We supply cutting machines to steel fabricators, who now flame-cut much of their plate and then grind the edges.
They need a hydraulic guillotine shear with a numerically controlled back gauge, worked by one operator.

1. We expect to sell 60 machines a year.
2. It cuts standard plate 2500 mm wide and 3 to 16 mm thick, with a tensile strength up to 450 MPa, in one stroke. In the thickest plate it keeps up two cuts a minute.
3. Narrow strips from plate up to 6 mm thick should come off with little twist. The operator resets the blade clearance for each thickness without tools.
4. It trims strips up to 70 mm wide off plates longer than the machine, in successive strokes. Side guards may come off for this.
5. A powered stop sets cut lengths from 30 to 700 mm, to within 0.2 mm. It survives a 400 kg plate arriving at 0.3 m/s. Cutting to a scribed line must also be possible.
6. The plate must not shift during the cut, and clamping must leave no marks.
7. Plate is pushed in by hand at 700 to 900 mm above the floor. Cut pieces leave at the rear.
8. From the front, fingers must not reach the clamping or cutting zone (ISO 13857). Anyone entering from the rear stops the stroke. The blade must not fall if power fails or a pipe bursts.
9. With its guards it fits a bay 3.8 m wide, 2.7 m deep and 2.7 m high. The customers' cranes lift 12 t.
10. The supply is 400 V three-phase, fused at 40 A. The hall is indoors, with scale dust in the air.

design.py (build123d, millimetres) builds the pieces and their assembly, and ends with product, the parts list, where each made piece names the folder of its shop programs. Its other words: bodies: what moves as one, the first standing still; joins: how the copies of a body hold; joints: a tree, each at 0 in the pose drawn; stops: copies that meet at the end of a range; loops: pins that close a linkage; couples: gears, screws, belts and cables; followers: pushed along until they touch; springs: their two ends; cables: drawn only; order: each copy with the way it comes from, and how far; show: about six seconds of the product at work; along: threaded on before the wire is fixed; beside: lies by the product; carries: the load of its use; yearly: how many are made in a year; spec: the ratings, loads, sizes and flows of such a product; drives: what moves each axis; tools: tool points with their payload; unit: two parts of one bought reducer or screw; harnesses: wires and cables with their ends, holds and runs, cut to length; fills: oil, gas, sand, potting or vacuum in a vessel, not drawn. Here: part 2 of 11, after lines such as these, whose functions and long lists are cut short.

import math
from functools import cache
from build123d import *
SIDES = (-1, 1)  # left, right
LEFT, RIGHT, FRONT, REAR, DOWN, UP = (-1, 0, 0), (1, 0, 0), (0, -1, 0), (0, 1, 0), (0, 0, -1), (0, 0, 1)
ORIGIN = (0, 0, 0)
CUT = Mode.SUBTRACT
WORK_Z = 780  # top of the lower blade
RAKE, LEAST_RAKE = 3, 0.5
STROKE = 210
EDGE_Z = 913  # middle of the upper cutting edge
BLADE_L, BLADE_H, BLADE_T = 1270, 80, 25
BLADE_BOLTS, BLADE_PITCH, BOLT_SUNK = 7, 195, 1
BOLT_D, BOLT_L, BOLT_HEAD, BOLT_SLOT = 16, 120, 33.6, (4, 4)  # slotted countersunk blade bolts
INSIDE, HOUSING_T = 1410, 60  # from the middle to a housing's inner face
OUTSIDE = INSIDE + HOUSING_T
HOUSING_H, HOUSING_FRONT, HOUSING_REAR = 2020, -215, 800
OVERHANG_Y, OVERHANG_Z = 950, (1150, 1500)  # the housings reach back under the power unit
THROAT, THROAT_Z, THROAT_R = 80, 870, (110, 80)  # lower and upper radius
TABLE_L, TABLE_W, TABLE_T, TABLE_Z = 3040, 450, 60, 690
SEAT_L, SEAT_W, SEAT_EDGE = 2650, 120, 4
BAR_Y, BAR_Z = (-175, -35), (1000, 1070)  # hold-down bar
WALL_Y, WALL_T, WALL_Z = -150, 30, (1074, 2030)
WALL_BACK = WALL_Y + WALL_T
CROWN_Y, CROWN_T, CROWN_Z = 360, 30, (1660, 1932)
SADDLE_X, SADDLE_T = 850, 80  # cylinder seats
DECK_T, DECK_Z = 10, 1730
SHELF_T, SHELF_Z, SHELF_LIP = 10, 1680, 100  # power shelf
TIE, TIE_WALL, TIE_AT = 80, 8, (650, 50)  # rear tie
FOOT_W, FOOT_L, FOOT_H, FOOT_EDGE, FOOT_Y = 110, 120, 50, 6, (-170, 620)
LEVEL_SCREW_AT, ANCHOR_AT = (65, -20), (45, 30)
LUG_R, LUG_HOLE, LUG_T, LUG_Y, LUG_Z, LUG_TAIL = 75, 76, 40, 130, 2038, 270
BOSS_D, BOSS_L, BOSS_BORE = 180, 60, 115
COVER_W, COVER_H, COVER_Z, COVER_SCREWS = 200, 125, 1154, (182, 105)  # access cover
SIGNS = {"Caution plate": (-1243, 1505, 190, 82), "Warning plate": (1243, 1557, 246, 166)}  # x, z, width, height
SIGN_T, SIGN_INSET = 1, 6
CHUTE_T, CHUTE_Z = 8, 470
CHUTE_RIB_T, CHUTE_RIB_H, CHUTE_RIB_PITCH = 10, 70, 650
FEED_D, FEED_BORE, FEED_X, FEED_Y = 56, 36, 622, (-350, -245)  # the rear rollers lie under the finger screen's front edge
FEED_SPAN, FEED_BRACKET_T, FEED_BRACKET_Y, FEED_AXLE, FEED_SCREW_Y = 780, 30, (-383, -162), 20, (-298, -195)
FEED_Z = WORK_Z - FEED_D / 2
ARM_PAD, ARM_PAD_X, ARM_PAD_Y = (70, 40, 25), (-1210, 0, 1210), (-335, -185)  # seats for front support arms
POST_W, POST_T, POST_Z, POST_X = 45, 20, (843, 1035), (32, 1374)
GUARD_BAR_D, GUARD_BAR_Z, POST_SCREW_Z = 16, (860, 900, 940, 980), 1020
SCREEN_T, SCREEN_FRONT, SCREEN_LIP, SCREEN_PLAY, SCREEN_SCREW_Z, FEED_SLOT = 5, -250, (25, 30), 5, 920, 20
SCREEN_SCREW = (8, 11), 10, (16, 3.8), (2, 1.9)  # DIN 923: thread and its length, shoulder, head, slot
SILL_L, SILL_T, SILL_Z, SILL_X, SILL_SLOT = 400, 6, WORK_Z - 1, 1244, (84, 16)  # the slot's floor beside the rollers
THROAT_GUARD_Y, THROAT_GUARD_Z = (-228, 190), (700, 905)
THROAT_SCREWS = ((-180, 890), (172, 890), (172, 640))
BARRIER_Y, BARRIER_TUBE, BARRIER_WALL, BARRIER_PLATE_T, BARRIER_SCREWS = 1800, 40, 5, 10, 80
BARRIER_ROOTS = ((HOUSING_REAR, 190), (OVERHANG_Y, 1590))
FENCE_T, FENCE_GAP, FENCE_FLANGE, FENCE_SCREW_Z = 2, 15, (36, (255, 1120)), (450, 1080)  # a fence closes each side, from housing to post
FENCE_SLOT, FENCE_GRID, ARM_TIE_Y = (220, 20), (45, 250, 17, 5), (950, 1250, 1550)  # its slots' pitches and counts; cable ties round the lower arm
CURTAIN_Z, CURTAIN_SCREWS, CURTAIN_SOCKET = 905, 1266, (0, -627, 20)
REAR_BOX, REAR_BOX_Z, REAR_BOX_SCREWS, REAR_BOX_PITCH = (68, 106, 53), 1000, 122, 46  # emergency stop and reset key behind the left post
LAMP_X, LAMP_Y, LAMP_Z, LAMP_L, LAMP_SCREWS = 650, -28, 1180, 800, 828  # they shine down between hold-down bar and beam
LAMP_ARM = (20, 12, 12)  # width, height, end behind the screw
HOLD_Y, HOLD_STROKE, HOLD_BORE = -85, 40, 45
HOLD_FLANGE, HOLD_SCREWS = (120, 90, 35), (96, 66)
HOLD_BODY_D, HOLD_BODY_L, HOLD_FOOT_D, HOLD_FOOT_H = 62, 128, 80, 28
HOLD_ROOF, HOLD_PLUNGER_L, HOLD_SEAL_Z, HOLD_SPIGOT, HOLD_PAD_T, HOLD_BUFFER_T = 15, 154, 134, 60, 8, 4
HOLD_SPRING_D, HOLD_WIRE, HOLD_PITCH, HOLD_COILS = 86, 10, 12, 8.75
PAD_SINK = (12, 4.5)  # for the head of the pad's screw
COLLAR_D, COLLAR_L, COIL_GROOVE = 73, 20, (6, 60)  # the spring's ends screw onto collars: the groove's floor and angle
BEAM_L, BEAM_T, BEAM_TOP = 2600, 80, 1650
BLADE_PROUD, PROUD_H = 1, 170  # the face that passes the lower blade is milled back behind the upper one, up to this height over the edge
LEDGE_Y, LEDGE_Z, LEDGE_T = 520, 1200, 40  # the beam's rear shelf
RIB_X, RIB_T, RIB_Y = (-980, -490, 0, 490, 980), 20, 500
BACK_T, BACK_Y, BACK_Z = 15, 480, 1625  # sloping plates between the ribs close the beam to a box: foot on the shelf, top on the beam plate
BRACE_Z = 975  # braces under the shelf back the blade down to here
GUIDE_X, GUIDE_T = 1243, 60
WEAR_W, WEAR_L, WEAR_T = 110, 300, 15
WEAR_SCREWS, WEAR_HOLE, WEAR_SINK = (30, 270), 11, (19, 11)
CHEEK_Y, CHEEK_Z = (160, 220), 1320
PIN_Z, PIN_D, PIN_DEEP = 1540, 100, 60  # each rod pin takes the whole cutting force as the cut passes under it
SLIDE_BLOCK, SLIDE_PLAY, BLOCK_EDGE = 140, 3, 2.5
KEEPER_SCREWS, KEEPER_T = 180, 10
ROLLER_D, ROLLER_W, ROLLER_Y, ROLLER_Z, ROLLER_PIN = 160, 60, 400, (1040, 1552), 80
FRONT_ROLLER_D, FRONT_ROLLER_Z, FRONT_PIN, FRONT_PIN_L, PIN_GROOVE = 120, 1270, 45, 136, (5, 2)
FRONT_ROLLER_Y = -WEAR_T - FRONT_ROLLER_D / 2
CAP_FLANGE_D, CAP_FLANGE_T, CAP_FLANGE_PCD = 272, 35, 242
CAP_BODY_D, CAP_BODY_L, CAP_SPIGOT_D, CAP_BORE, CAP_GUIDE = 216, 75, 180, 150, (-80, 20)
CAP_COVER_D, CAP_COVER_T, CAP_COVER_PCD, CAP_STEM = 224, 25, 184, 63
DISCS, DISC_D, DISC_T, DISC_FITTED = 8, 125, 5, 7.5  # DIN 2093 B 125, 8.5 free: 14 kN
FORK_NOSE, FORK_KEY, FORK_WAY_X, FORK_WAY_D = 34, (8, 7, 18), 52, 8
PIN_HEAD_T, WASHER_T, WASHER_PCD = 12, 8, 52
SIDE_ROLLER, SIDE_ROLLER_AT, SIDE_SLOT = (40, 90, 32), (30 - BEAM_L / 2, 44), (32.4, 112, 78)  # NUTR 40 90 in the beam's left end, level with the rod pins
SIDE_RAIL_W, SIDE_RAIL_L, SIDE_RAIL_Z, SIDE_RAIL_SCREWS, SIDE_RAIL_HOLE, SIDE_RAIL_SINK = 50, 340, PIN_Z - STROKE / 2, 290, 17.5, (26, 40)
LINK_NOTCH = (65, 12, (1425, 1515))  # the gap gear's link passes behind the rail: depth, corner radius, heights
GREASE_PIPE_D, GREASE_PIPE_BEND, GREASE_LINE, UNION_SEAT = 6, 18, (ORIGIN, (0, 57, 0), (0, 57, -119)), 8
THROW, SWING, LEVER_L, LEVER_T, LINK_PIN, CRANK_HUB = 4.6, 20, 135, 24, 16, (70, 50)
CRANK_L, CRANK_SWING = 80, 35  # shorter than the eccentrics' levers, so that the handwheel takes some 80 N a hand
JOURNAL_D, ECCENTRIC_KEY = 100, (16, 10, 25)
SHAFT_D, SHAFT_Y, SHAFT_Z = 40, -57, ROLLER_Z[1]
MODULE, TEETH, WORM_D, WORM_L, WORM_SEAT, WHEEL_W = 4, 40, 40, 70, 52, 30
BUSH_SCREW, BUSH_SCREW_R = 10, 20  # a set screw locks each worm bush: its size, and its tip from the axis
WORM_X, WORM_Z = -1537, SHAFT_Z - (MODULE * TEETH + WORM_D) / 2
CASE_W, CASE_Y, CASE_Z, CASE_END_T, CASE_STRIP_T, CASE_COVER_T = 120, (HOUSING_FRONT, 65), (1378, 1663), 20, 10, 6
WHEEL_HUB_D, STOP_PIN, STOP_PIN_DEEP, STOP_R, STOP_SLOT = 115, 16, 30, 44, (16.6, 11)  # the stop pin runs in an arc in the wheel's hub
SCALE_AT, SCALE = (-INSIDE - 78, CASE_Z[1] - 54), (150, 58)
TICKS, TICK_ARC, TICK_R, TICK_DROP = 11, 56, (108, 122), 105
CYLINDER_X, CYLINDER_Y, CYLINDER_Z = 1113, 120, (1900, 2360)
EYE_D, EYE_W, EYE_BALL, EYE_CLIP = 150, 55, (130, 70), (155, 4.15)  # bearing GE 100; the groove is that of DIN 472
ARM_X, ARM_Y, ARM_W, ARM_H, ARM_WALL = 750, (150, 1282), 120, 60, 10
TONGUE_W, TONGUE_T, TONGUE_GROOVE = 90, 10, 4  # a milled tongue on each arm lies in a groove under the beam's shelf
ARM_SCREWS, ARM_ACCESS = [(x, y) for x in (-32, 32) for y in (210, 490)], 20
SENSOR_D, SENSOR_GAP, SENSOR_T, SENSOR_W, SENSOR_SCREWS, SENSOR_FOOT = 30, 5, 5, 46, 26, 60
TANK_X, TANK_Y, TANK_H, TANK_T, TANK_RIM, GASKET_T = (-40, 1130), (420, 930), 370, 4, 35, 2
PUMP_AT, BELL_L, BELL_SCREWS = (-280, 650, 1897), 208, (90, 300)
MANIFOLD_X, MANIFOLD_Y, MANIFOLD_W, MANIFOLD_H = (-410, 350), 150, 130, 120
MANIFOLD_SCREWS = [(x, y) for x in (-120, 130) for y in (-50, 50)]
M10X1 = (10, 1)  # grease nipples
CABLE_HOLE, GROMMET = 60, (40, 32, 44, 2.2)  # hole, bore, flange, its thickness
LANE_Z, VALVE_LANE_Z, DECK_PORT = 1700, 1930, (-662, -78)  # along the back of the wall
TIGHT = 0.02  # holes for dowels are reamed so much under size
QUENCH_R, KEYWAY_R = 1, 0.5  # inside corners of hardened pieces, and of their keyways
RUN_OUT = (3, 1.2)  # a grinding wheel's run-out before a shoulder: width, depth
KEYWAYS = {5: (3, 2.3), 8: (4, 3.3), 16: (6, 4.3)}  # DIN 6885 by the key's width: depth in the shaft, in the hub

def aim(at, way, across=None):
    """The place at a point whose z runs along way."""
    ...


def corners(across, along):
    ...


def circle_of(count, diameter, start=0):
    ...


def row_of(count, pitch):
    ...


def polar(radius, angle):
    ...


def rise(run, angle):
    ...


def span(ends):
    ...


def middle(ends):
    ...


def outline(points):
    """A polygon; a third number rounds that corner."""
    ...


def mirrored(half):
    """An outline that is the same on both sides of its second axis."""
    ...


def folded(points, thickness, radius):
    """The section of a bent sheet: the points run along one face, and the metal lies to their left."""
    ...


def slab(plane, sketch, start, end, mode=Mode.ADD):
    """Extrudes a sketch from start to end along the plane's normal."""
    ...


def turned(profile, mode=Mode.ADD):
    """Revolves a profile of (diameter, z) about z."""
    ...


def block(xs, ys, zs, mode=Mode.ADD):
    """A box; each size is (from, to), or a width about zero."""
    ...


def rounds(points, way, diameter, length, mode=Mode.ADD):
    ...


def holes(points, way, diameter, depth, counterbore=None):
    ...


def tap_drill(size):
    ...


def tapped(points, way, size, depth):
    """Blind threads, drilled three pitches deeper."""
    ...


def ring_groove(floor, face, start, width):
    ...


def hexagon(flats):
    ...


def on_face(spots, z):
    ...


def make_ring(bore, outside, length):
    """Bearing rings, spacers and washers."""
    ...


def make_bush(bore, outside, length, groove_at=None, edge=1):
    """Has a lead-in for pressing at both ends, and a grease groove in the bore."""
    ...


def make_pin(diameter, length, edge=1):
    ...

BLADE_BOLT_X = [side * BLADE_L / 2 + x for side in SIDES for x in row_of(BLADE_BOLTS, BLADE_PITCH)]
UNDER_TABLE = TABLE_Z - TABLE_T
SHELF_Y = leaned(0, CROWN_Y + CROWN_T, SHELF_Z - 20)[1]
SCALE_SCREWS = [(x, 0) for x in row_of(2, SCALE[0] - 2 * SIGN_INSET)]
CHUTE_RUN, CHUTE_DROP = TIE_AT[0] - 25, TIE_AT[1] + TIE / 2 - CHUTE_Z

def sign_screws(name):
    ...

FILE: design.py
def make_seat_cheek():
    with BuildPart() as cheek:
        block(CROWN_T, (0, CROWN_Y - WALL_BACK), (-DECK_T, CROWN_Z[1] - DECK_Z))
    return cheek.part


def make_deck():
    """Carries the manifold; the hold-down pipe drops through the notch."""
    half, front, rear = SADDLE_X - CROWN_T, WALL_BACK - MANIFOLD_Y, CROWN_Y - MANIFOLD_Y
    with BuildPart() as deck:
        slab(Plane.XY, outline([(-half, front), (-180, front), (-180, front + 90, 15), (60, front + 90, 15), (60, front), (half, front), (half, rear), (-half, rear)]), -DECK_T, 0)
        holes(on_face(MANIFOLD_SCREWS, 0), DOWN, 10, DECK_T)
        holes([(DECK_PORT[0], DECK_PORT[1] - MANIFOLD_Y, 0)], DOWN, CABLE_HOLE, DECK_T)
    return deck.part


def make_power_shelf():
    with BuildPart() as shelf:
        depth = OVERHANG_Y - SHELF_Y
        slab(Plane.YZ, folded([(depth, -SHELF_LIP), (depth, 0), (0, 0)], SHELF_T, 16), -INSIDE, INSIDE)
        front, rear = 500 - SHELF_Y, 885 - SHELF_Y
        slab(Plane.XY, outline([(INSIDE, front), (TANK_X[1] + 10, front, 20), (TANK_X[1] + 10, rear, 20), (INSIDE, rear)]), -SHELF_T, 0, CUT)  # for the accumulator
        holes([(PUMP_AT[0] - BELL_L + 85 + u, PUMP_AT[1] - SHELF_Y + v, 0) for u, v in corners(*BELL_SCREWS)], DOWN, 12, SHELF_T)
    return shelf.part


def tube(plane, width, height, wall, start, end):
    with BuildSketch() as section:
        RectangleRounded(width, height, 1.5 * wall)
        RectangleRounded(width - 2 * wall, height - 2 * wall, wall / 2, mode=CUT)
    slab(plane, section.sketch, start, end)


def make_rear_tie():
    with BuildPart() as tie:
        tube(Plane.YZ, TIE, TIE, TIE_WALL, -INSIDE, INSIDE)
        holes([(0, 0, -TIE / 2)], UP, 8, TIE_WALL)  # vents it in the furnace
    return tie.part


def make_foot(side):
    with BuildPart() as foot:
        slab(Plane.XZ, outline([(0, 0), (side * FOOT_W, 0), (side * FOOT_W, FOOT_H - FOOT_EDGE), (side * (FOOT_W - FOOT_EDGE), FOOT_H), (0, FOOT_H)]), -FOOT_L / 2, FOOT_L / 2)
        holes([(side * LEVEL_SCREW_AT[0], LEVEL_SCREW_AT[1], 0)], UP, 20, FOOT_H)
        holes([(side * ANCHOR_AT[0], ANCHOR_AT[1], 0)], UP, 22, FOOT_H)  # for an M20 anchor
    return foot.part


def make_lifting_lug():
    """Stands square to the housing and hooks over its top edge."""
    top = HOUSING_H - LUG_Z
    with BuildPart() as lug:
        with BuildSketch():
            Circle(LUG_R)
            add(outline([polar(LUG_R, -30), polar(LUG_R, 125), (-LUG_R - 55, top + 6), (-LUG_R - 55, top), (-LUG_R, top), (-LUG_R, -LUG_TAIL), (6 - LUG_R, -LUG_TAIL)]))
            Circle(LUG_HOLE / 2, mode=CUT)
            with Locations((-LUG_R, top)):
                Circle(4, mode=CUT)  # the torch leaves no sharp corner for the housing's edge
        extrude(amount=LUG_T / 2, both=True)
    return lug.part


def make_roller_boss():
    """A set screw from the rear secures the pressed pin."""
    with BuildPart() as boss:
        add(make_ring(BOSS_BORE, BOSS_D, BOSS_L))
        holes([(BOSS_D / 2, 0, BOSS_L / 2)], LEFT, 12, BOSS_D / 2)
    return boss.part


def make_eccentric_boss():
    """A nipple at the rear greases the eccentric's bush."""
    with BuildPart() as boss:
        add(make_ring(BOSS_BORE, BOSS_D, BOSS_L))
        holes([(BOSS_D / 2, 0, BOSS_L / 2)], LEFT, tap_drill(M10X1), BOSS_D / 2, (M10X1[0], 8))
    return boss.part


def make_chute():
    """Is welded to bed plate, housings and rear tie, and so props the lower box against the blades' parting thrust. It lies flat."""
    length = math.hypot(CHUTE_RUN, CHUTE_DROP)
    with BuildPart() as chute:
        block(2 * INSIDE, (0, length), (0, CHUTE_T))
        holes([(side * (INSIDE - 60), length / 2, 0) for side in SIDES], UP, 30, CHUTE_T)  # for a sling's hooks
    return chute.part


def make_chute_rib():
    """Runs from the bed plate to the rear tie, and bears the blow of falling offcuts."""
    run = TIE_AT[0] - TIE / 2
    drop = CHUTE_DROP * run / CHUTE_RUN
    with BuildPart() as rib:
        slab(Plane.YZ, outline([(0, 0), (run, drop), (run, drop - CHUTE_RIB_H), (0, -CHUTE_RIB_H)]), -CHUTE_RIB_T / 2, CHUTE_RIB_T / 2)
    return rib.part


def make_access_cover():
    with BuildPart() as cover:
        with BuildSketch():
            RectangleRounded(COVER_W, COVER_H, 3)
        extrude(amount=3)
        holes(on_face(corners(*COVER_SCREWS), 0), UP, 6.6, 3)
    return cover.part


def make_sign(name):
    with BuildPart() as sign:
        with BuildSketch():
            RectangleRounded(*SIGNS[name][2:], 3)
        extrude(amount=SIGN_T)
        holes(on_face(sign_screws(name), 0), UP, 3.4, SIGN_T)
    return sign.part


# ======== Blades, table and guards

def make_blade():
    """Four cutting edges; countersunk from both sides, so that it can be turned."""
    with BuildPart() as blade:
        block(BLADE_L, BLADE_H, (-BLADE_T, 0))
        with Locations(Plane.XY, aim((0, 0, -BLADE_T), DOWN)):
            with GridLocations(BLADE_PITCH, 0, BLADE_BOLTS, 1):
                CounterSinkHole(17.5 / 2, BOLT_HEAD / 2 + BOLT_SUNK, BLADE_T, 90)
    return blade.part


def make_blade_bolt():
    with BuildPart() as bolt:
        turned([(0, -BOLT_L), (BOLT_D - 2, -BOLT_L), (BOLT_D, 1 - BOLT_L), (BOLT_D, (BOLT_D - BOLT_HEAD) / 2), (BOLT_HEAD, 0), (0, 0)])
        block(BOLT_SLOT[0], BOLT_HEAD, (-BOLT_SLOT[1], 0), CUT)
    return bolt.part


def make_feed_bracket():
    (front, rear), top = FEED_BRACKET_Y, SILL_Z - FEED_Z
    with BuildPart() as bracket:
        slab(Plane.YZ, outline([(front, TABLE_Z - FEED_Z), (rear, TABLE_Z - FEED_Z), (rear, top, 10), (front, top, 10)]), -FEED_BRACKET_T / 2, FEED_BRACKET_T / 2)
        holes([(-FEED_BRACKET_T / 2, y, 0) for y in FEED_Y], RIGHT, FEED_AXLE, FEED_BRACKET_T)
        holes([(0, y, top) for y in FEED_Y], DOWN, 8, top)
        holes([(0, y, top) for y in FEED_SCREW_Y], DOWN, 13.5, WORK_Z - TABLE_Z, (20, top))
    return bracket.part


def make_feed_roller():
    """A tube with a seat for a 6004 bearing in each end."""
    half = FEED_SPAN / 2 - 1.1
    end = [(FEED_BORE, half - 12), (41.98, half - 12), (41.98, half), (FEED_D - 2, half), (FEED_D, half - 1)]
    with BuildPart() as roller:
        turned(end + [(d, -z) for d, z in end[::-1]])
    return roller.part


def make_feed_axle():
    return make_pin(FEED_AXLE - 0.02, FEED_SPAN + 2 * FEED_BRACKET_T)


def make_arm_pad():
    with BuildPart() as pad:
        block(*ARM_PAD[:2], (0, ARM_PAD[2]))
        holes([ORIGIN], UP, 12, ARM_PAD[2])
    return pad.part


def make_guard_post(side):
    """The bars enter on that side."""
    with BuildPart() as post:
        block(POST_W, POST_T, (0, span(POST_Z)))
        holes([(side * POST_W / 2, 0, z - POST_Z[0]) for z in GUARD_BAR_Z], (-side, 0, 0), GUARD_BAR_D + 0.25, 11)
        holes([(0, -POST_T / 2, POST_SCREW_Z - POST_Z[0])], REAR, 11, POST_T, (18, 11))
        tapped([(0, POST_T / 2, SCREEN_SCREW_Z - POST_Z[0])], FRONT, 8, 13)
    return post.part


def make_guard_bar():
    with BuildPart() as bar:
        Cylinder(GUARD_BAR_D / 2, span(POST_X) - POST_W + 20)
    return bar.part


def make_finger_screen():
    """Its foot roofs the feed slot and ends in a lead-in for the plate; its ends reach into the throats."""
    roof, top, (run, lift) = SILL_Z + FEED_SLOT + SCREEN_T, BAR_Z[0] - SCREEN_PLAY, polar(*SCREEN_LIP)
    with BuildPart() as screen:
        slab(Plane.YZ, folded([(BAR_Y[0], top), (BAR_Y[0], roof), (SCREEN_FRONT, roof), (SCREEN_FRONT - run, roof + lift)], SCREEN_T, SCREEN_T),
             SCREEN_PLAY - OUTSIDE, OUTSIDE - SCREEN_PLAY)
        for side in SIDES:
            block((side * (INSIDE - SCREEN_PLAY), side * OUTSIDE), BAR_Y, (THROAT_Z - SCREEN_PLAY, top), CUT)
        holes([(side * x, BAR_Y[0], SCREEN_SCREW_Z) for side in SIDES for x in POST_X], REAR, 11, SCREEN_T)
    return screen.part


def make_screen_screw():
    """Its shoulder seats on the post, so that the screen isn't squeezed and can grow with heat."""
    (d, length), shoulder, (head, height), (slot, deep) = SCREEN_SCREW
    with BuildPart() as screw:
        turned([(0, -length), (d - 1, -length), (d, 0.5 - length), (d, 0), (shoulder, 0), (shoulder, SCREEN_T), (head, SCREEN_T), (head, SCREEN_T + height), (0, SCREEN_T + height)])
        block(slot, head, (SCREEN_T + height - deep, SCREEN_T + height), CUT)
    return screw.part


def make_feed_sill():
    """Stands out from the blade seat, so that no hand gets under the screen; a support arm's stud passes through the slot."""
    with BuildPart() as sill:
        block(SILL_L, (SCREEN_FRONT, -SEAT_W), (-SILL_T, 0))
        with BuildSketch():
            with Locations((0, ARM_PAD_Y[1])):
                SlotOverall(*SILL_SLOT)
        extrude(amount=-SILL_T, mode=CUT)
    return sill.part


def make_throat_guard():
    """Closes the throat from outside; the slots give a view along the cutting line."""
    front, rear = THROAT_GUARD_Y
    low, high, tail = (z - WORK_Z for z in (*THROAT_GUARD_Z, UNDER_TABLE - 10))
    with BuildPart() as guard:
        with BuildSketch():
            add(outline([(front, low, 4), (5, low, 4), (5, tail, 4), (rear, tail, 4), (rear, high, 4), (front, high, 4)]))
            with Locations((-15, -22)):
                with GridLocations(0, 18, 1, 6):
                    SlotOverall(70, 8, mode=CUT)
        extrude(amount=1, both=True)
        holes([(y, z - WORK_Z, -1) for y, z in THROAT_SCREWS], UP, 6.6, 2)
    return guard.part


def make_line_lamp():
    with BuildPart() as lamp:
        slab(Plane.YZ, outline([(-17, 0), (17, 0), (17, 30, 12), (-17, 30, 12)]), -LAMP_L / 2, LAMP_L / 2)
        block(LAMP_L + 50, 24, (0, 2))
        holes([(x, 0, 0) for x in row_of(2, LAMP_SCREWS)], UP, 6.6, 2)
    return lamp.part


def make_lamp_arm():
    """Stands off the back of the wall; a lamp's end lies on it at the origin."""
    width, height, end = LAMP_ARM
    with BuildPart() as arm:
        block(width, (WALL_BACK - LAMP_Y, end), (-height, 0))
        holes([ORIGIN], DOWN, 6, height)
    return arm.part


def make_barrier_post():
    with BuildPart() as post:
        tube(Plane.XY, BARRIER_TUBE, BARRIER_TUBE, BARRIER_WALL, BARRIER_ROOTS[0][1] - 30, BARRIER_ROOTS[1][1] + 30)
        holes([(BARRIER_TUBE / 2, 0, CURTAIN_Z + z) for z in row_of(2, CURTAIN_SCREWS)], LEFT, 5, BARRIER_WALL)
        holes([(0, BARRIER_TUBE / 2, REAR_BOX_Z + z) for z in row_of(2, REAR_BOX_SCREWS)], FRONT, 5, BARRIER_WALL)
    return post.part


def make_barrier_arm(level):
    with BuildPart() as arm:
        tube(Plane.XY, BARRIER_TUBE, BARRIER_TUBE, BARRIER_WALL, 0, BARRIER_Y - BARRIER_TUBE / 2 - BARRIER_ROOTS[level][0] - BARRIER_PLATE_T)
    return arm.part


def make_barrier_plate():
    with BuildPart() as plate:
        block(HOUSING_T - 10, BARRIER_SCREWS + 30, (0, BARRIER_PLATE_T))
        holes([(0, y, 0) for y in row_of(2, BARRIER_SCREWS)], UP, 11, BARRIER_PLATE_T)
    return plate.part


def make_fence(side):
    """Lies on the outside of the barrier's tubes; its flange is screwed to the housing's edge. The curtain's cable and its ties pass under it."""
    (_, low), (_, high), (width, (bottom, top)) = *BARRIER_ROOTS, FENCE_FLANGE
    face, root, lifted = BARRIER_TUBE / 2, HOUSING_REAR + FENCE_GAP, low + BARRIER_TUBE / 2 + FENCE_SLOT[1]
    notches = [spot for y in ARM_TIE_Y for spot in ((y - 50, low), (y - 50, lifted), (y + 50, lifted), (y + 50, low))]
    flange = [(side * (face + FENCE_T - width), HOUSING_REAR), (side * (face + FENCE_T), HOUSING_REAR), (side * (face + FENCE_T), root)]
    with BuildPart() as fence:
        with BuildSketch(Plane.YZ.offset(side * face)):
            add(outline([(root, lifted), *notches[2:], (BARRIER_Y, low),
                         (BARRIER_Y, high), (OVERHANG_Y + FENCE_GAP, high), (OVERHANG_Y + FENCE_GAP, OVERHANG_Z[1]), (root, OVERHANG_Z[0])]))
            with Locations((middle((OVERHANG_Y, BARRIER_Y)), middle((low, high)))):
                with GridLocations(*FENCE_GRID):
                    SlotOverall(*FENCE_SLOT, rotation=90, mode=CUT)
        extrude(amount=side * FENCE_T)
        slab(Plane.XY, folded(flange[::side], FENCE_T, FENCE_T), bottom, top)
        holes([(0, HOUSING_REAR, z) for z in FENCE_SCREW_Z], REAR, 10, FENCE_T)
    return fence.part


def make_light_curtain():
    with BuildPart() as curtain:
        block(26, CURTAIN_SCREWS + 24, (0, 3))
        block(31, CURTAIN_SCREWS - 36, (3, 37))
        block(18, CURTAIN_SCREWS - 66, (36, 37), CUT)
        rounds([CURTAIN_SOCKET], REAR, 12, 12)
        holes([(0, y, 0) for y in row_of(2, CURTAIN_SCREWS)], UP, 5.5, 3)
    return curtain.part


def make_rear_stop_box():
    """With its fixing strap, and the collars of mushroom and key."""
    width, length, height = REAR_BOX
    with BuildPart() as box:
        block(width, length, (0, height))
        fillet(box.edges().filter_by_position(Axis.Z, 1, height), 6)
        block(26, REAR_BOX_SCREWS + 16, (0, 3))
        holes([(0, y, 0) for y in row_of(2, REAR_BOX_SCREWS)], UP, 5.5, 3)
        rounds([(0, y, height) for y in row_of(2, REAR_BOX_PITCH)], UP, 29.5, 11)
        holes([(0, y, height + 3) for y in row_of(2, REAR_BOX_PITCH)], UP, 23, 8)
    return box.part


# ======== Hold-downs

COIL_R = (HOLD_SPRING_D - HOLD_WIRE) / 2
PLUNGER_Z = WORK_Z + HOLD_STROKE + HOLD_PAD_T
COIL_Z = WORK_Z + HOLD_STROKE + HOLD_FOOT_H + HOLD_WIRE / 2 + 1  # where the wire begins
PLUNGER_SHOULDER = BAR_Z[0] - HOLD_BODY_L - HOLD_BUFFER_T - PLUNGER_Z
BODY_COLLAR = -HOLD_FLANGE[2] - HOLD_PITCH - COLLAR_L
COLLAR_ROOT = HOLD_SPRING_D - 2 * HOLD_WIRE + 0.1  # tight in the coils, so that the shock of the cut doesn't unscrew them
HOLD_SHANK = HOLD_BORE - 0.05


def helical_groove(flank, lead, starts):
    """Cuts one right-hand turn from each height in starts; flank: (radius, half the width)."""
    section = (Plane.XZ * outline(flank + [(r, -z) for r, z in flank[::-1]])).face()
    turn = Solid.sweep(section, Wire([Edge.make_helix(lead, lead, flank[0][0])]), is_frenet=True)
    for z in starts:
        with Locations((0, 0, z)):
            add(turn, mode=CUT)


def coil_groove(origin_z, collar):
    """The thread for the spring's wire, in a collar that begins at that height in its piece."""
    floor, angle = COIL_GROOVE
    first = collar - (collar + origin_z - COIL_Z) % HOLD_PITCH
    flank = [(r, floor / 2 + rise(r - COLLAR_ROOT / 2, angle / 2)) for r in (COLLAR_ROOT / 2, COLLAR_D / 2 + 0.5)]
    helical_groove(flank, HOLD_PITCH, [first + k * HOLD_PITCH for k in range(-1, 4)])


def make_hold_down_body(threaded=True):
    """Hangs under the bar. The spring's top coils are screwed onto the collar under the flange."""
    flange, top = HOLD_FLANGE[2], BODY_COLLAR + COLLAR_L
    with BuildPart() as body:
        turned([(10, 0), (10, -HOLD_ROOF), (HOLD_BORE, -HOLD_ROOF), (HOLD_BORE, 4 - HOLD_BODY_L), (HOLD_BORE + 3, -HOLD_BODY_L), (HOLD_BODY_D - 2, -HOLD_BODY_L), (HOLD_BODY_D, 1 - HOLD_BODY_L),
                (HOLD_BODY_D, BODY_COLLAR), (COLLAR_D, BODY_COLLAR), (COLLAR_D, top), (HOLD_BODY_D, top), (HOLD_BODY_D, 0)])
        if threaded:
            coil_groove(BAR_Z[0], BODY_COLLAR)
        with BuildSketch():
            Rectangle(*HOLD_FLANGE[:2])
            Circle(HOLD_BORE / 2 + 2, mode=CUT)
        extrude(amount=-flange)
        holes([ORIGIN], DOWN, 19, 1.9)  # O-ring recess
        holes(on_face(corners(*HOLD_SCREWS), 0), DOWN, 13.5, flange)
    return body.part


def make_hold_down_plunger(threaded=True):
    """The spring's bottom coils are screwed onto the collar; the pad is pressed on below it."""
    collar = PLUNGER_SHOULDER - COLLAR_L
    with BuildPart() as plunger:
        turned([(0, 0), (HOLD_SPIGOT - 2, 0), (HOLD_SPIGOT, 2), (HOLD_SPIGOT, collar), (COLLAR_D, collar), (COLLAR_D, PLUNGER_SHOULDER),
                (HOLD_SHANK, PLUNGER_SHOULDER), (HOLD_SHANK, HOLD_PLUNGER_L - 5), (HOLD_BORE - 3, HOLD_PLUNGER_L), (0, HOLD_PLUNGER_L)])
        ring_groove(HOLD_BORE - 7, HOLD_BORE, HOLD_SEAL_Z, 6.3)
        ring_groove(HOLD_BORE - 2, HOLD_BORE, PLUNGER_SHOULDER, HOLD_BUFFER_T)  # the buffer snaps in here
        tapped([ORIGIN], UP, 6, 12)
        if threaded:
            coil_groove(PLUNGER_Z, collar)
    return plunger.part


def make_hold_down_pad():
    """A cup that leaves no mark on the plate; a sunk screw keeps it on when the nylon swells."""
    bore = HOLD_SPIGOT - 0.1
    with BuildPart() as pad:
        turned([(0, 0), (HOLD_FOOT_D - 6, 0), (HOLD_FOOT_D, 3), (HOLD_FOOT_D, HOLD_FOOT_H - 1), (HOLD_FOOT_D - 2, HOLD_FOOT_H), (bore, HOLD_FOOT_H), (bore, HOLD_PAD_T), (0, HOLD_PAD_T)])
        holes([ORIGIN], UP, 6.6, HOLD_PAD_T, PAD_SINK)
    return pad.part


def make_hold_down_buffer():
    """Cushions the plunger's return."""
    return make_ring(HOLD_BORE - 2, HOLD_BODY_D, HOLD_BUFFER_T)


def make_hold_down_spring():
    """A close-wound tension spring with plain ends, stretched between its collars: it pulls 460 N at rest, and 2200 N at full stroke."""
    with BuildPart() as spring:
        with BuildLine():
            wire = Helix(HOLD_PITCH, HOLD_COILS * HOLD_PITCH, COIL_R)
        with BuildSketch(Plane(wire @ 0, z_dir=wire % 0)):
            Circle(HOLD_WIRE / 2)
        sweep(is_frenet=True)
    return spring.part


def make_o_ring(bore, cord):
    with BuildPart() as ring:
        Torus((bore + cord) / 2, cord / 2)
    return ring.part


# ======== Blade beam

RAKED = Rot(0, -RAKE, 0)
GUIDE_Y = ROLLER_Y - ROLLER_D / 2 - WEAR_T
BACK_RUN = (BACK_Y - BEAM_T, LEDGE_Z + LEDGE_T - BACK_Z)
PIN_SHOULDER, BLOCK_T = CYLINDER_Y - BEAM_T + 0.2, PIN_DEEP - 0.4
PIN_TIP = PIN_SHOULDER + BLOCK_T
PIN_SEAT, BLOCK_BORE = PIN_D - 0.04, PIN_D - 0.08  # the pin slides in the eye's ball, and is tight in both blocks


def pin_seat(side, at, depth):
    """A window for a rod pin's block, from the rear. The right block slides when the rake changes."""
    w, h = SLIDE_BLOCK / 2 + SLIDE_PLAY * (side > 0), SLIDE_BLOCK / 2
    slab(Plane(aim(at, FRONT)), outline([(-w, -h, 12), (w, -h, 12), (w, h, 12), (-w, h, 12)]), 0, depth, CUT)


def make_beam_plate():
    """Its origin is the middle of the cutting edge; the blade step follows the rake."""
    with BuildPart() as beam:
        half, top = BEAM_L / 2, BEAM_TOP - EDGE_Z
        slab(Plane.XZ, outline([(-half, 5 - rise(half, RAKE)), (half, 5 + rise(half, RAKE)), (half, top), (-half, top)]), -BEAM_T, 0)
        with Locations(RAKED):
            block(BEAM_L + 100, (0, BLADE_T), (0, BLADE_H), CUT)
            block(BEAM_L + 100, (0, BLADE_PROUD), (0, PROUD_H), CUT)
            holes([(x, 0, BLADE_H / 2) for x in BLADE_BOLT_X], REAR, 17.5, BEAM_T)
        for side in SIDES:
            pin_seat(side, (side * CYLINDER_X, BEAM_T, PIN_Z - EDGE_Z), PIN_DEEP)
            tapped([(side * GUIDE_X + u, 0, FRONT_ROLLER_Z + STROKE / 2 - EDGE_Z + v) for u, v in corners(*WEAR_SCREWS)], REAR, 10, 20)
        with BuildSketch(Plane.YZ.offset(-half)):
            with Locations((SIDE_ROLLER_AT[1], PIN_Z - EDGE_Z)):
                RectangleRounded(*SIDE_SLOT[:2], 10)
        extrude(amount=SIDE_SLOT[2], mode=CUT)
        holes([(SIDE_ROLLER_AT[0], 0, PIN_Z - EDGE_Z)], REAR, SIDE_ROLLER[0] - TIGHT, BEAM_T)
        tapped([(side * 700, BEAM_T / 2, top) for side in SIDES], DOWN, 24, 45)  # for eye bolts
    return beam.part


def make_beam_shelf():
    half, depth = GUIDE_X - GUIDE_T / 2, LEDGE_Y - BEAM_T
    end = [(half, 0), (half, GUIDE_Y - 35 - BEAM_T), (RIB_X[-1] + RIB_T / 2, depth)]
    with BuildPart() as shelf:
        slab(Plane.XY, mirrored(end), 0, LEDGE_T)
        with Locations(*[(side * ARM_X, 0) for side in SIDES]):
            block(TONGUE_W, (0, depth), (0, TONGUE_GROOVE), CUT)
        holes([(side * ARM_X + x, y - BEAM_T, 0) for side in SIDES for x, y in ARM_SCREWS], UP, 12, LEDGE_T)
    return shelf.part


def make_beam_rib():
    foot, height = RIB_Y - BEAM_T, BEAM_TOP - LEDGE_Z - LEDGE_T
    with BuildPart() as rib:
        slab(Plane.YZ, outline([(25, 0), (foot, 0), (foot, 25), (CHEEK_Y[1] - BEAM_T, height), (0, height), (0, 25)]), -RIB_T / 2, RIB_T / 2)
    return rib.part


def make_beam_brace():
    """Stands under a rib, between two blade bolts."""
    foot, drop = RIB_Y - BEAM_T, BRACE_Z - LEDGE_Z
    with BuildPart() as brace:
        slab(Plane.YZ, outline([(25, 0), (foot, 0), (foot, -20), (25, drop), (0, drop), (0, -25)]), -RIB_T / 2, RIB_T / 2)
    return brace.part


def make_beam_back():
    """Lies flat; y runs down the slope from the beam plate."""
    with BuildPart() as back:
        block(span(RIB_X) - RIB_T, (0, math.hypot(*BACK_RUN)), (0, BACK_T))
    return back.part

def make_guide_plate():
    """Carries both rear wear plates; its horn rises behind the rod. The origin is level with the lower roller."""
    depth, pitch = GUIDE_Y - BEAM_T, span(ROLLER_Z)
    low, high, top = (STROKE - WEAR_L) / 2, pitch + (STROKE + WEAR_L) / 2, BEAM_TOP - ROLLER_Z[0]
    with BuildPart() as guide:
        slab(Plane.YZ, outline([(0, 35), (120, 35, 30), (depth - 45, low), (depth, low), (depth, high), (depth - 60, high), (100, top, 30), (0, top)]), -GUIDE_T / 2, GUIDE_T / 2)
        tapped([(u, depth, z + STROKE / 2 + v) for z in (0, pitch) for u, v in corners(*WEAR_SCREWS)], FRONT, 10, 20)
    return guide.part


def make_pin_cheek(side):
    with BuildPart() as cheek:
        block((side * (RIB_X[-1] + RIB_T / 2 - CYLINDER_X), side * (GUIDE_X - GUIDE_T / 2 - CYLINDER_X)), (-span(CHEEK_Y), 0), (CHEEK_Z - PIN_Z, BEAM_TOP - PIN_Z))
        pin_seat(side, ORIGIN, span(CHEEK_Y))
        tapped([(0, 0, z) for z in row_of(2, KEEPER_SCREWS)], FRONT, 12, 24)
    return cheek.part


def make_wear_plate():
    with BuildPart() as plate:
        block(WEAR_W, WEAR_L, (0, WEAR_T))
        holes(on_face(corners(*WEAR_SCREWS), WEAR_T), DOWN, *WEAR_SINK)
        fillet(plate.edges().group_by(Axis.Z)[1], QUENCH_R)
        holes(on_face(corners(*WEAR_SCREWS), WEAR_T), DOWN, WEAR_HOLE, WEAR_T)
    return plate.part


def make_rod_pin():
    """Grease goes in at the rear end, and comes out in the eye's ball and in both blocks."""
    end = [(PIN_SEAT, PIN_TIP - 3), (PIN_D - 3, PIN_TIP), (0, PIN_TIP)]
    with BuildPart() as pin:
        turned(end + [(d, -z) for d, z in end[::-1]])
        tapped([(0, 0, PIN_TIP)], DOWN, M10X1, 8)
        holes([(0, 0, PIN_TIP)], DOWN, 6, 2 * PIN_TIP - BLOCK_T / 2 + 6)
        holes([(PIN_D / 2, 0, 0)], LEFT, 5, PIN_D / 2 - 1)
        for side in SIDES:
            holes([(0, side * PIN_D / 2, z) for z in row_of(2, PIN_SHOULDER + PIN_TIP)], (0, -side, 0), 5, PIN_D / 2 - 1)
        tapped(on_face(circle_of(2, 60), PIN_TIP), DOWN, 12, 20)  # for a puller
    return pin.part


def make_pin_block():
    with BuildPart() as slide:
        with BuildSketch():
            RectangleRounded(SLIDE_BLOCK - 0.1, SLIDE_BLOCK - 0.1, 14)
            Circle(BLOCK_BORE / 2, mode=CUT)
        extrude(amount=BLOCK_T)
        chamfer(slide.edges().filter_by(lambda edge: edge.is_closed), BLOCK_EDGE)
        holes([(0, -SLIDE_BLOCK / 2, BLOCK_T / 2)], REAR, 6, SLIDE_BLOCK)  # grease for the sliding faces
    return slide.part


def make_pin_keeper():
    with BuildPart() as keeper:
        with BuildSketch():
            RectangleRounded(60, KEEPER_SCREWS + 40, 8)
        extrude(amount=KEEPER_T)
        holes([(0, y, 0) for y in row_of(2, KEEPER_SCREWS)], UP, 13.5, KEEPER_T)
        holes([ORIGIN], UP, 26, KEEPER_T)  # round the pin's nipple
    return keeper.part


def make_sensor():
    """Its origin is in the sensing face, which looks to -z."""
    with BuildPart() as sensor:
        turned([(0, 0), (SENSOR_D, 0), (SENSOR_D, 42), (12, 44), (12, 56), (0, 56)])
    return sensor.part


def make_sensor_bracket():
    """Stands off the back of the wall; its origin is the sensor's."""
    wall, step = -WALL_BACK - SENSOR_GAP, 22 - SENSOR_FOOT
    with BuildPart() as bracket:
        slab(Plane.XZ, folded([(-SENSOR_FOOT - 12, wall - SENSOR_T), (step, wall - SENSOR_T), (step, 0), (24, 0)], SENSOR_T, SENSOR_T), -SENSOR_W / 2, SENSOR_W / 2)
        holes([ORIGIN], UP, SENSOR_D, SENSOR_T)
        holes([(-SENSOR_FOOT, y, wall) for y in row_of(2, SENSOR_SCREWS)], DOWN, 6.6, SENSOR_T)
    return bracket.part


def make_eye_race():
    """Outer ring of a spherical plain bearing GE 100."""
    with BuildPart() as race:
        Cylinder(EYE_D / 2, EYE_W)
        Sphere(EYE_BALL[0] / 2 + 0.1, mode=CUT)
    return race.part


def make_eye_ball():
    diameter, width = EYE_BALL
    with BuildPart() as ball:
        Sphere(diameter / 2)
        Cylinder(diameter, width, mode=Mode.INTERSECT)
        Cylinder(PIN_D / 2, width, mode=CUT)
        ring_groove(PIN_D + 3, PIN_D, -3, 6)
        holes([ORIGIN], REAR, 4, diameter)
    return ball.part


# ======== Guide rollers

ROLLER_SHOULDER = OUTSIDE - GUIDE_X - ROLLER_W / 2 - 0.5
STACK_L = DISCS * DISC_FITTED
ROLLER_END = ROLLER_SHOULDER + ROLLER_W + 1
FORK_SEAT = FRONT_ROLLER_Y - WALL_Y + CAP_BODY_L - STACK_L
FORK_END = FORK_SEAT + STACK_L + CAP_COVER_T - 2
FORK_KEY_AT = (0, CAP_STEM / 2 - KEYWAYS[FORK_KEY[0]][0], FORK_END - 4 - FORK_KEY[2] / 2)
ECCENTRIC_KEY_AT = (KEYWAYS[ECCENTRIC_KEY[0]][0] - JOURNAL_D / 2, 0, HOUSING_T + BOSS_L + 0.5)
COVER_KEYWAY = (FORK_KEY[0] + 0.1, CAP_STEM / 2 + KEYWAYS[FORK_KEY[0]][1] + 0.5)  # width, floor
LEVER_KEYWAY = (ECCENTRIC_KEY[0], JOURNAL_D / 2 + KEYWAYS[ECCENTRIC_KEY[0]][1])
FORK_GAP = (ROLLER_W + 1, FRONT_ROLLER_D / 2 + 3)
SIDE_RAIL_T = INSIDE + SIDE_ROLLER_AT[0] - SIDE_ROLLER[1] / 2


def milled_slot(start, out, width, depth, length, corner=0):
    """Runs from start, on its floor, along z, and opens toward out."""
    with BuildPart() as slot:
        with BuildSketch(Plane(start, UP, out)):
            with Locations((length / 2, 0)):
                SlotCenterToCenter(length, width)
        extrude(amount=depth)
        if corner:
            fillet(slot.faces().sort_by(Axis(ORIGIN, out))[0].edges(), corner)
    add(slot.part, mode=CUT)


def keyway(start, out, size, length, corner=0):
    milled_slot(start, out, size[0] - TIGHT, size[1], length, corner)


def make_roller(diameter, bore):
    end = [(bore, 1), (bore + 2, 0), (diameter - 4, 0), (diameter, 2)]
    with BuildPart() as roller:
        turned(end + [(d, ROLLER_W - z) for d, z in end[::-1]])
    return roller.part


def make_rear_roller():
    return make_roller(ROLLER_D, ROLLER_PIN + 10)


def make_rear_roller_bush():
    """Its bore closes by 0.06 when it is pressed in."""
    return make_bush(ROLLER_PIN + 0.06, ROLLER_PIN + 10.06, ROLLER_W, edge=2)


def make_roller_pin(journal, throw):
    """Goes in from outside the housing; the roller's seat stands off centre by throw, and is greased from its end."""
    seat, neck = ROLLER_PIN - 0.1, round(journal) - 2 * RUN_OUT[1]
    with BuildPart() as pin:
        turned([(0, 1), (BOSS_BORE + 13, 1), (BOSS_BORE + 15, 2), (BOSS_BORE + 15, PIN_HEAD_T), (journal, PIN_HEAD_T),
                (journal, ROLLER_SHOULDER - 3), (journal - 2, ROLLER_SHOULDER), (0, ROLLER_SHOULDER)])
        turned([(neck, PIN_HEAD_T, QUENCH_R), (journal, PIN_HEAD_T), (journal, PIN_HEAD_T + RUN_OUT[0]), (neck, PIN_HEAD_T + RUN_OUT[0], QUENCH_R)], CUT)
        with BuildPart(mode=Mode.PRIVATE) as stub:
            turned([(0, -1), (seat + 6, -1), (seat + 6, 0), (seat, 0, 2), (seat, ROLLER_W), (seat - 2, ROLLER_W + 1), (0, ROLLER_W + 1)])
            holes([(0, 0, ROLLER_W + 1)], DOWN, tap_drill(M10X1), ROLLER_W / 2 + 5, (M10X1[0], 8))
            holes([(-ROLLER_PIN / 2, 0, ROLLER_W / 2 + 0.5)], RIGHT, 5, ROLLER_PIN / 2 - 2)
        with Locations((throw, 0, ROLLER_SHOULDER)):
            add(stub.part)
        tapped([(throw + x, y, ROLLER_END) for x, y in circle_of(3, WASHER_PCD)], DOWN, 10, 20)
    return pin.part


def make_lower_pin():
    return make_roller_pin(BOSS_BORE + 0.05, 0)


def make_eccentric():
    with BuildPart() as eccentric:
        add(make_roller_pin(JOURNAL_D - 0.1, THROW))
        keyway(ECCENTRIC_KEY_AT, LEFT, ECCENTRIC_KEY, ROLLER_SHOULDER - ECCENTRIC_KEY_AT[2], KEYWAY_R)
    return eccentric.part


def make_roller_washer():
    with BuildPart() as washer:
        add(make_ring(24, 100, WASHER_T))
        holes(on_face(circle_of(3, WASHER_PCD), 0), UP, 11, WASHER_T)
    return washer.part


def make_spring_housing():
    end, relief = CAP_GUIDE
    with BuildPart() as housing:
        turned([(CAP_BORE, relief), (CAP_BORE, end), (CAP_SPIGOT_D - 4, end), (CAP_SPIGOT_D - 0.1, end + 4), (CAP_SPIGOT_D - 0.1, 0), (CAP_FLANGE_D, 0), (CAP_FLANGE_D, CAP_FLANGE_T - 2),
                (CAP_FLANGE_D - 4, CAP_FLANGE_T), (CAP_BODY_D, CAP_FLANGE_T), (CAP_BODY_D, CAP_BODY_L), (CAP_BORE + 2, CAP_BODY_L), (CAP_BORE + 2, relief + 3)])
        holes(on_face(circle_of(6, CAP_FLANGE_PCD, 30), CAP_FLANGE_T), DOWN, 13.5, CAP_FLANGE_T, (20, 13))
        tapped(on_face(circle_of(6, CAP_COVER_PCD), CAP_BODY_L), DOWN, 16, 40)
    return housing.part


def make_spring_cover():
    with BuildPart() as cover:
        add(make_pin(CAP_COVER_D, CAP_COVER_T, 2))
        holes([ORIGIN], UP, CAP_STEM + 1, CAP_COVER_T)
        block(COVER_KEYWAY[0], (0, COVER_KEYWAY[1]), (0, CAP_COVER_T), CUT)
        holes(on_face(circle_of(6, CAP_COVER_PCD), CAP_COVER_T), DOWN, 17.5, CAP_COVER_T, (28, 16))
    return cover.part


def make_roller_fork(slotted=True):
    """Its origin is the roller's axis. The stem guides the disc springs and is keyed in the cover; grease runs down it and through one prong to the pin."""
    cross = FORK_SEAT - 12
    with BuildPart() as fork:
        turned([(0, -FORK_NOSE), (CAP_BORE - 6, -FORK_NOSE), (CAP_BORE - 0.1, 4 - FORK_NOSE), (CAP_BORE - 0.1, FORK_SEAT - 1), (CAP_BORE - 2, FORK_SEAT), (CAP_STEM, FORK_SEAT),
                (CAP_STEM, FORK_END - 2), (CAP_STEM - 4, FORK_END), (0, FORK_END)])
        if slotted:
            block(FORK_GAP[0], CAP_BORE, (-FORK_NOSE, FORK_GAP[1]), CUT)
            for side in SIDES:
                holes([(side * CAP_BORE / 2, 0, 0)], (-side, 0, 0), FRONT_PIN, CAP_BORE / 2, (FRONT_PIN + 3, 7))
            holes([(0, 0, FORK_END)], DOWN, FORK_WAY_D, FORK_END - cross, (10 - TIGHT, 14))
            holes([(CAP_BORE / 2, 0, cross)], LEFT, 9, CAP_BORE / 2 + 6)
            holes([(FORK_WAY_X, 0, FORK_SEAT)], DOWN, tap_drill(M10X1), FORK_SEAT, (M10X1[0], 9))
            keyway(Vector(FORK_KEY_AT) - (0, 0, (FORK_KEY[2] - FORK_KEY[0]) / 2), REAR, FORK_KEY, FORK_KEY[2] - FORK_KEY[0])
    return fork.part


def make_front_roller():
    return make_roller(FRONT_ROLLER_D, FRONT_PIN + 10)


def make_front_roller_bush():
    """Its bore closes by 0.05 when it is pressed in."""
    return make_bush(FRONT_PIN + 0.16, FRONT_PIN + 10.05, ROLLER_W)


def make_front_pin():
    """A groove along its unloaded side leads the grease from the prong to the bush."""
    with BuildPart() as pin:
        add(make_pin(FRONT_PIN + 0.04, FRONT_PIN_L, 2))
        milled_slot((0, FRONT_PIN / 2 - PIN_GROOVE[1], FRONT_PIN_L / 2), REAR, PIN_GROOVE[0], 2 * PIN_GROOVE[1], FORK_WAY_X, QUENCH_R)
    return pin.part


def make_side_roller_inner():
    bore, _, width = SIDE_ROLLER
    end = [(bore, width / 2), (62, width / 2), (62, width / 2 - 4), (55, width / 2 - 4)]
    with BuildPart() as ring:
        turned(end + [(d, -z) for d, z in end[::-1]])
    return ring.part


def make_side_roller_outer():
    _, diameter, width = SIDE_ROLLER
    end = [(55.1, width / 2 - 4.1), (62.4, width / 2 - 4.1), (62.4, width / 2 - 1), (diameter - 2, width / 2 - 1), (diameter, width / 2 - 2)]
    with BuildPart() as ring:
        turned(end + [(d, -z) for d, z in end[::-1]])
    return ring.part


def make_side_rail():
    """Stands on the left housing and takes the raked blade's thrust along the edge, 43 kN, off the piston rod."""
    depth, radius, (low, high) = LINK_NOTCH
    half, low, high = SIDE_RAIL_L / 2, low - SIDE_RAIL_Z, high - SIDE_RAIL_Z
    with BuildPart() as rail:
        slab(Plane.YZ, outline([(-half, 0), (low, 0), (low, depth, radius), (high, depth, radius), (high, 0), (half, 0), (half, SIDE_RAIL_T), (-half, SIDE_RAIL_T)]), -SIDE_RAIL_W / 2, SIDE_RAIL_W / 2)
        screws = [(0, y, SIDE_RAIL_T) for y in row_of(2, SIDE_RAIL_SCREWS)]
        holes(screws, DOWN, *SIDE_RAIL_SINK)
        fillet(rail.edges().filter_by(lambda edge: edge.is_closed).group_by(Axis.Z)[0], QUENCH_R)
        holes(screws, DOWN, SIDE_RAIL_HOLE, SIDE_RAIL_T)
    return rail.part


def make_disc_stack():
    """The discs lie in series, rim to rim and bore to bore."""
    with BuildPart() as stack:
        for k in range(DISCS):
            inner, outer = (k * DISC_FITTED + lift for lift in (0, DISC_FITTED - DISC_T)[::-1 if k % 2 == 0 else 1])
            face = [(CAP_STEM + 1, inner), (CAP_STEM + 4, inner), (DISC_D - 3, outer), (DISC_D, outer)]
            turned(face + [(d, z + DISC_T) for d, z in face[::-1]])
    return stack.part


def make_grease_nipple():
    """DIN 71412 A."""
    with BuildPart() as nipple:
        slab(Plane.XY, Rot(0, 0, 30) * hexagon(11), 0, 3)
        turned([(0, -5.5), (8.8, -5.5), (10, -4.9), (10, 0), (6, 0), (6, 3), (4.9, 4.4), (4.9, 5.8), (6.5, 6.8), (6.5, 7.9), (3.2, 10.5), (0, 10.5)])
        holes([(0, 0, -5.5)], UP, 2.5, 8.5)
        holes([(0, 0, 10)], UP, 2, 1)
        with Locations((0, 0, 9.6)):
            Sphere(0.9)
    return nipple.part


def make_flush_nipple():
    """Driven in; its face is at z = 0."""
    with BuildPart() as nipple:
        turned([(3, -12), (9, -12), (10, -11), (10, 0), (6, 0), (3, -2)])
    return nipple.part


def make_way_plug():
    """DIN 906, M10 x 1."""
    with BuildPart() as plug:
        rounds([ORIGIN], DOWN, M10X1[0], 8)
        slab(Plane.XY, hexagon(5), -4, 0, CUT)
    return plug.part


def make_grease_union():
    with BuildPart() as union:
        slab(Plane.XY, hexagon(14), 0, 6)
        turned([(0, -8), (M10X1[0], -8), (M10X1[0], 20), (0, 20)])
        slab(Plane.XY, hexagon(12), 9, 20)
        holes([(0, 0, 20)], DOWN, 4, 28, (GREASE_PIPE_D, 20 - UNION_SEAT))
    return union.part


def make_grease_pipe():
    """Leads from the wall's nipple down to the front roller's tread, which spreads the grease on the wear plate."""
    with BuildPart() as pipe:
        with BuildLine() as path:
            FilletPolyline(*GREASE_LINE, radius=GREASE_PIPE_BEND)
        with BuildSketch(Plane.XZ):
            Circle(GREASE_PIPE_D / 2)
            Circle(GREASE_PIPE_D / 2 - 1, mode=CUT)
        sweep(path=path.wire())
    return pipe.part


# ======== Blade gap gear

CASE_SCREWS = corners(span(CASE_Y) - CASE_END_T, span(CASE_Z) - 50)
WHEEL_HUB = -WORM_X - OUTSIDE - 0.5
CASE_NIPPLE = (SHAFT_Y - middle(CASE_Y), middle(CASE_Z) - WORM_Z - WORM_D / 2)  # beside the mesh
WORM_LEAD, WORM_ROOT = math.pi * MODULE, WORM_D - 2.4 * MODULE
WORM_FLANK = [(r, WORM_LEAD / 4 + 0.15 + rise(r - WORM_D / 2, 20)) for r in (WORM_ROOT / 2, WORM_D / 2 + MODULE + 1)]
TICK_LINES = [[(x, y - TICK_DROP) for x, y in (polar(r, 90 + angle) for r in TICK_R)] for angle in row_of(TICKS, TICK_ARC / (TICKS - 1))]


def make_case_end():
    """Its origin is on the worm's axis."""
    with BuildPart() as end:
        block((-OUTSIDE - CASE_W - WORM_X, -OUTSIDE - WORM_X), CASE_END_T, (CASE_Z[0] - WORM_Z, CASE_Z[1] - WORM_Z))
        holes([(0, -CASE_END_T / 2, 0)], REAR, WORM_SEAT, CASE_END_T)
        holes([ORIGIN], LEFT, BUSH_SCREW, CASE_W)
        tapped([(-OUTSIDE - CASE_W - WORM_X, 0, middle(CASE_Z) - WORM_Z + z) for _, z in CASE_SCREWS[:2]], RIGHT, 6, 12)
        tapped([(SCALE_AT[0] + SCALE_SCREWS[0][0] - WORM_X, -CASE_END_T / 2, SCALE_AT[1] - WORM_Z)], REAR, 3, 7)
    return end.part


def make_case_strip():
    with BuildPart() as strip:
        Box(CASE_W, span(CASE_Y) - 2 * CASE_END_T, CASE_STRIP_T)
    return strip.part


def make_case_cover():
    with BuildPart() as cover:
        block(span(CASE_Y), span(CASE_Z), (0, CASE_COVER_T))
        holes(on_face(CASE_SCREWS, 0), UP, 6.6, CASE_COVER_T)
        holes([(*CASE_NIPPLE, 0)], UP, M10X1[0], CASE_COVER_T)
    return cover.part


def make_gap_scale():
    """An arc of ticks over the handwheel."""
    with BuildPart() as scale_plate:
        block(*SCALE, (0, SIGN_T))
        with BuildSketch(Plane.XY.offset(SIGN_T)):
            for inner, outer in TICK_LINES:
                SlotCenterPoint((Vector(inner) + Vector(outer)) / 2, outer, 0.5)
        extrude(amount=-0.3, mode=CUT)
        holes(on_face(SCALE_SCREWS, 0), UP, 3.4, SIGN_T)
    return scale_plate.part


def make_worm(threaded=True):
    """Single start, right hand; its origin lies under the wheel's axis, and +z points to the handwheel."""
    front, rear, tip = SHAFT_Y - CASE_Y[0], SHAFT_Y - CASE_Y[1], WORM_D + 2 * MODULE
    with BuildPart() as worm:
        turned([(0, rear), (23, rear), (24.93, rear + 1), (24.93, rear + CASE_END_T + 0.1), (30, rear + CASE_END_T + 0.1), (30, -WORM_L / 2), (tip, -WORM_L / 2),
                (tip, WORM_L / 2), (30, WORM_L / 2), (30, front - CASE_END_T - 0.1), (24.93, front - CASE_END_T - 0.1), (24.93, front + 8),
                (19.98, front + 8), (19.98, front + 41), (18, front + 42), (0, front + 42)])
        if threaded:
            helical_groove(WORM_FLANK, WORM_LEAD, [(k - 0.25) * WORM_LEAD for k in range(-3, 4)])
        holes([(-10, 0, front + 20)], RIGHT, 6 - TIGHT, 20)
    return worm.part


def wheel_section():
    pitch = MODULE * TEETH / 2
    base = polar(pitch, 20)[0]
    involute = lambda r: math.degrees(math.tan(math.acos(min(base / r, 1))) - math.acos(min(base / r, 1)))
    flank = [(r, 90 / TEETH - math.degrees(0.1 / pitch) + involute(pitch) - involute(r)) for r in (pitch - 1.25 * MODULE, pitch - MODULE / 2, pitch, pitch + MODULE / 2, pitch + MODULE)]
    with BuildSketch() as section:
        with BuildLine():
            for k in range(TEETH):
                at = 360 * k / TEETH
                up, down = [polar(r, at - half) for r, half in flank], [polar(r, at + half) for r, half in flank[::-1]]
                Spline(*up)
                RadiusArc(up[-1], down[0], -flank[-1][0])
                Spline(*down)
                RadiusArc(down[-1], polar(flank[0][0], at + 360 / TEETH - flank[0][1]), -flank[0][0])
        make_face()
    return section.face()


def stop_slot():
    with BuildSketch() as slot:
        SlotArc(Edge.make_circle(STOP_R, start_angle=90 - CRANK_SWING + 0.35, end_angle=90 + CRANK_SWING - 0.35), STOP_SLOT[0])
    return slot.sketch
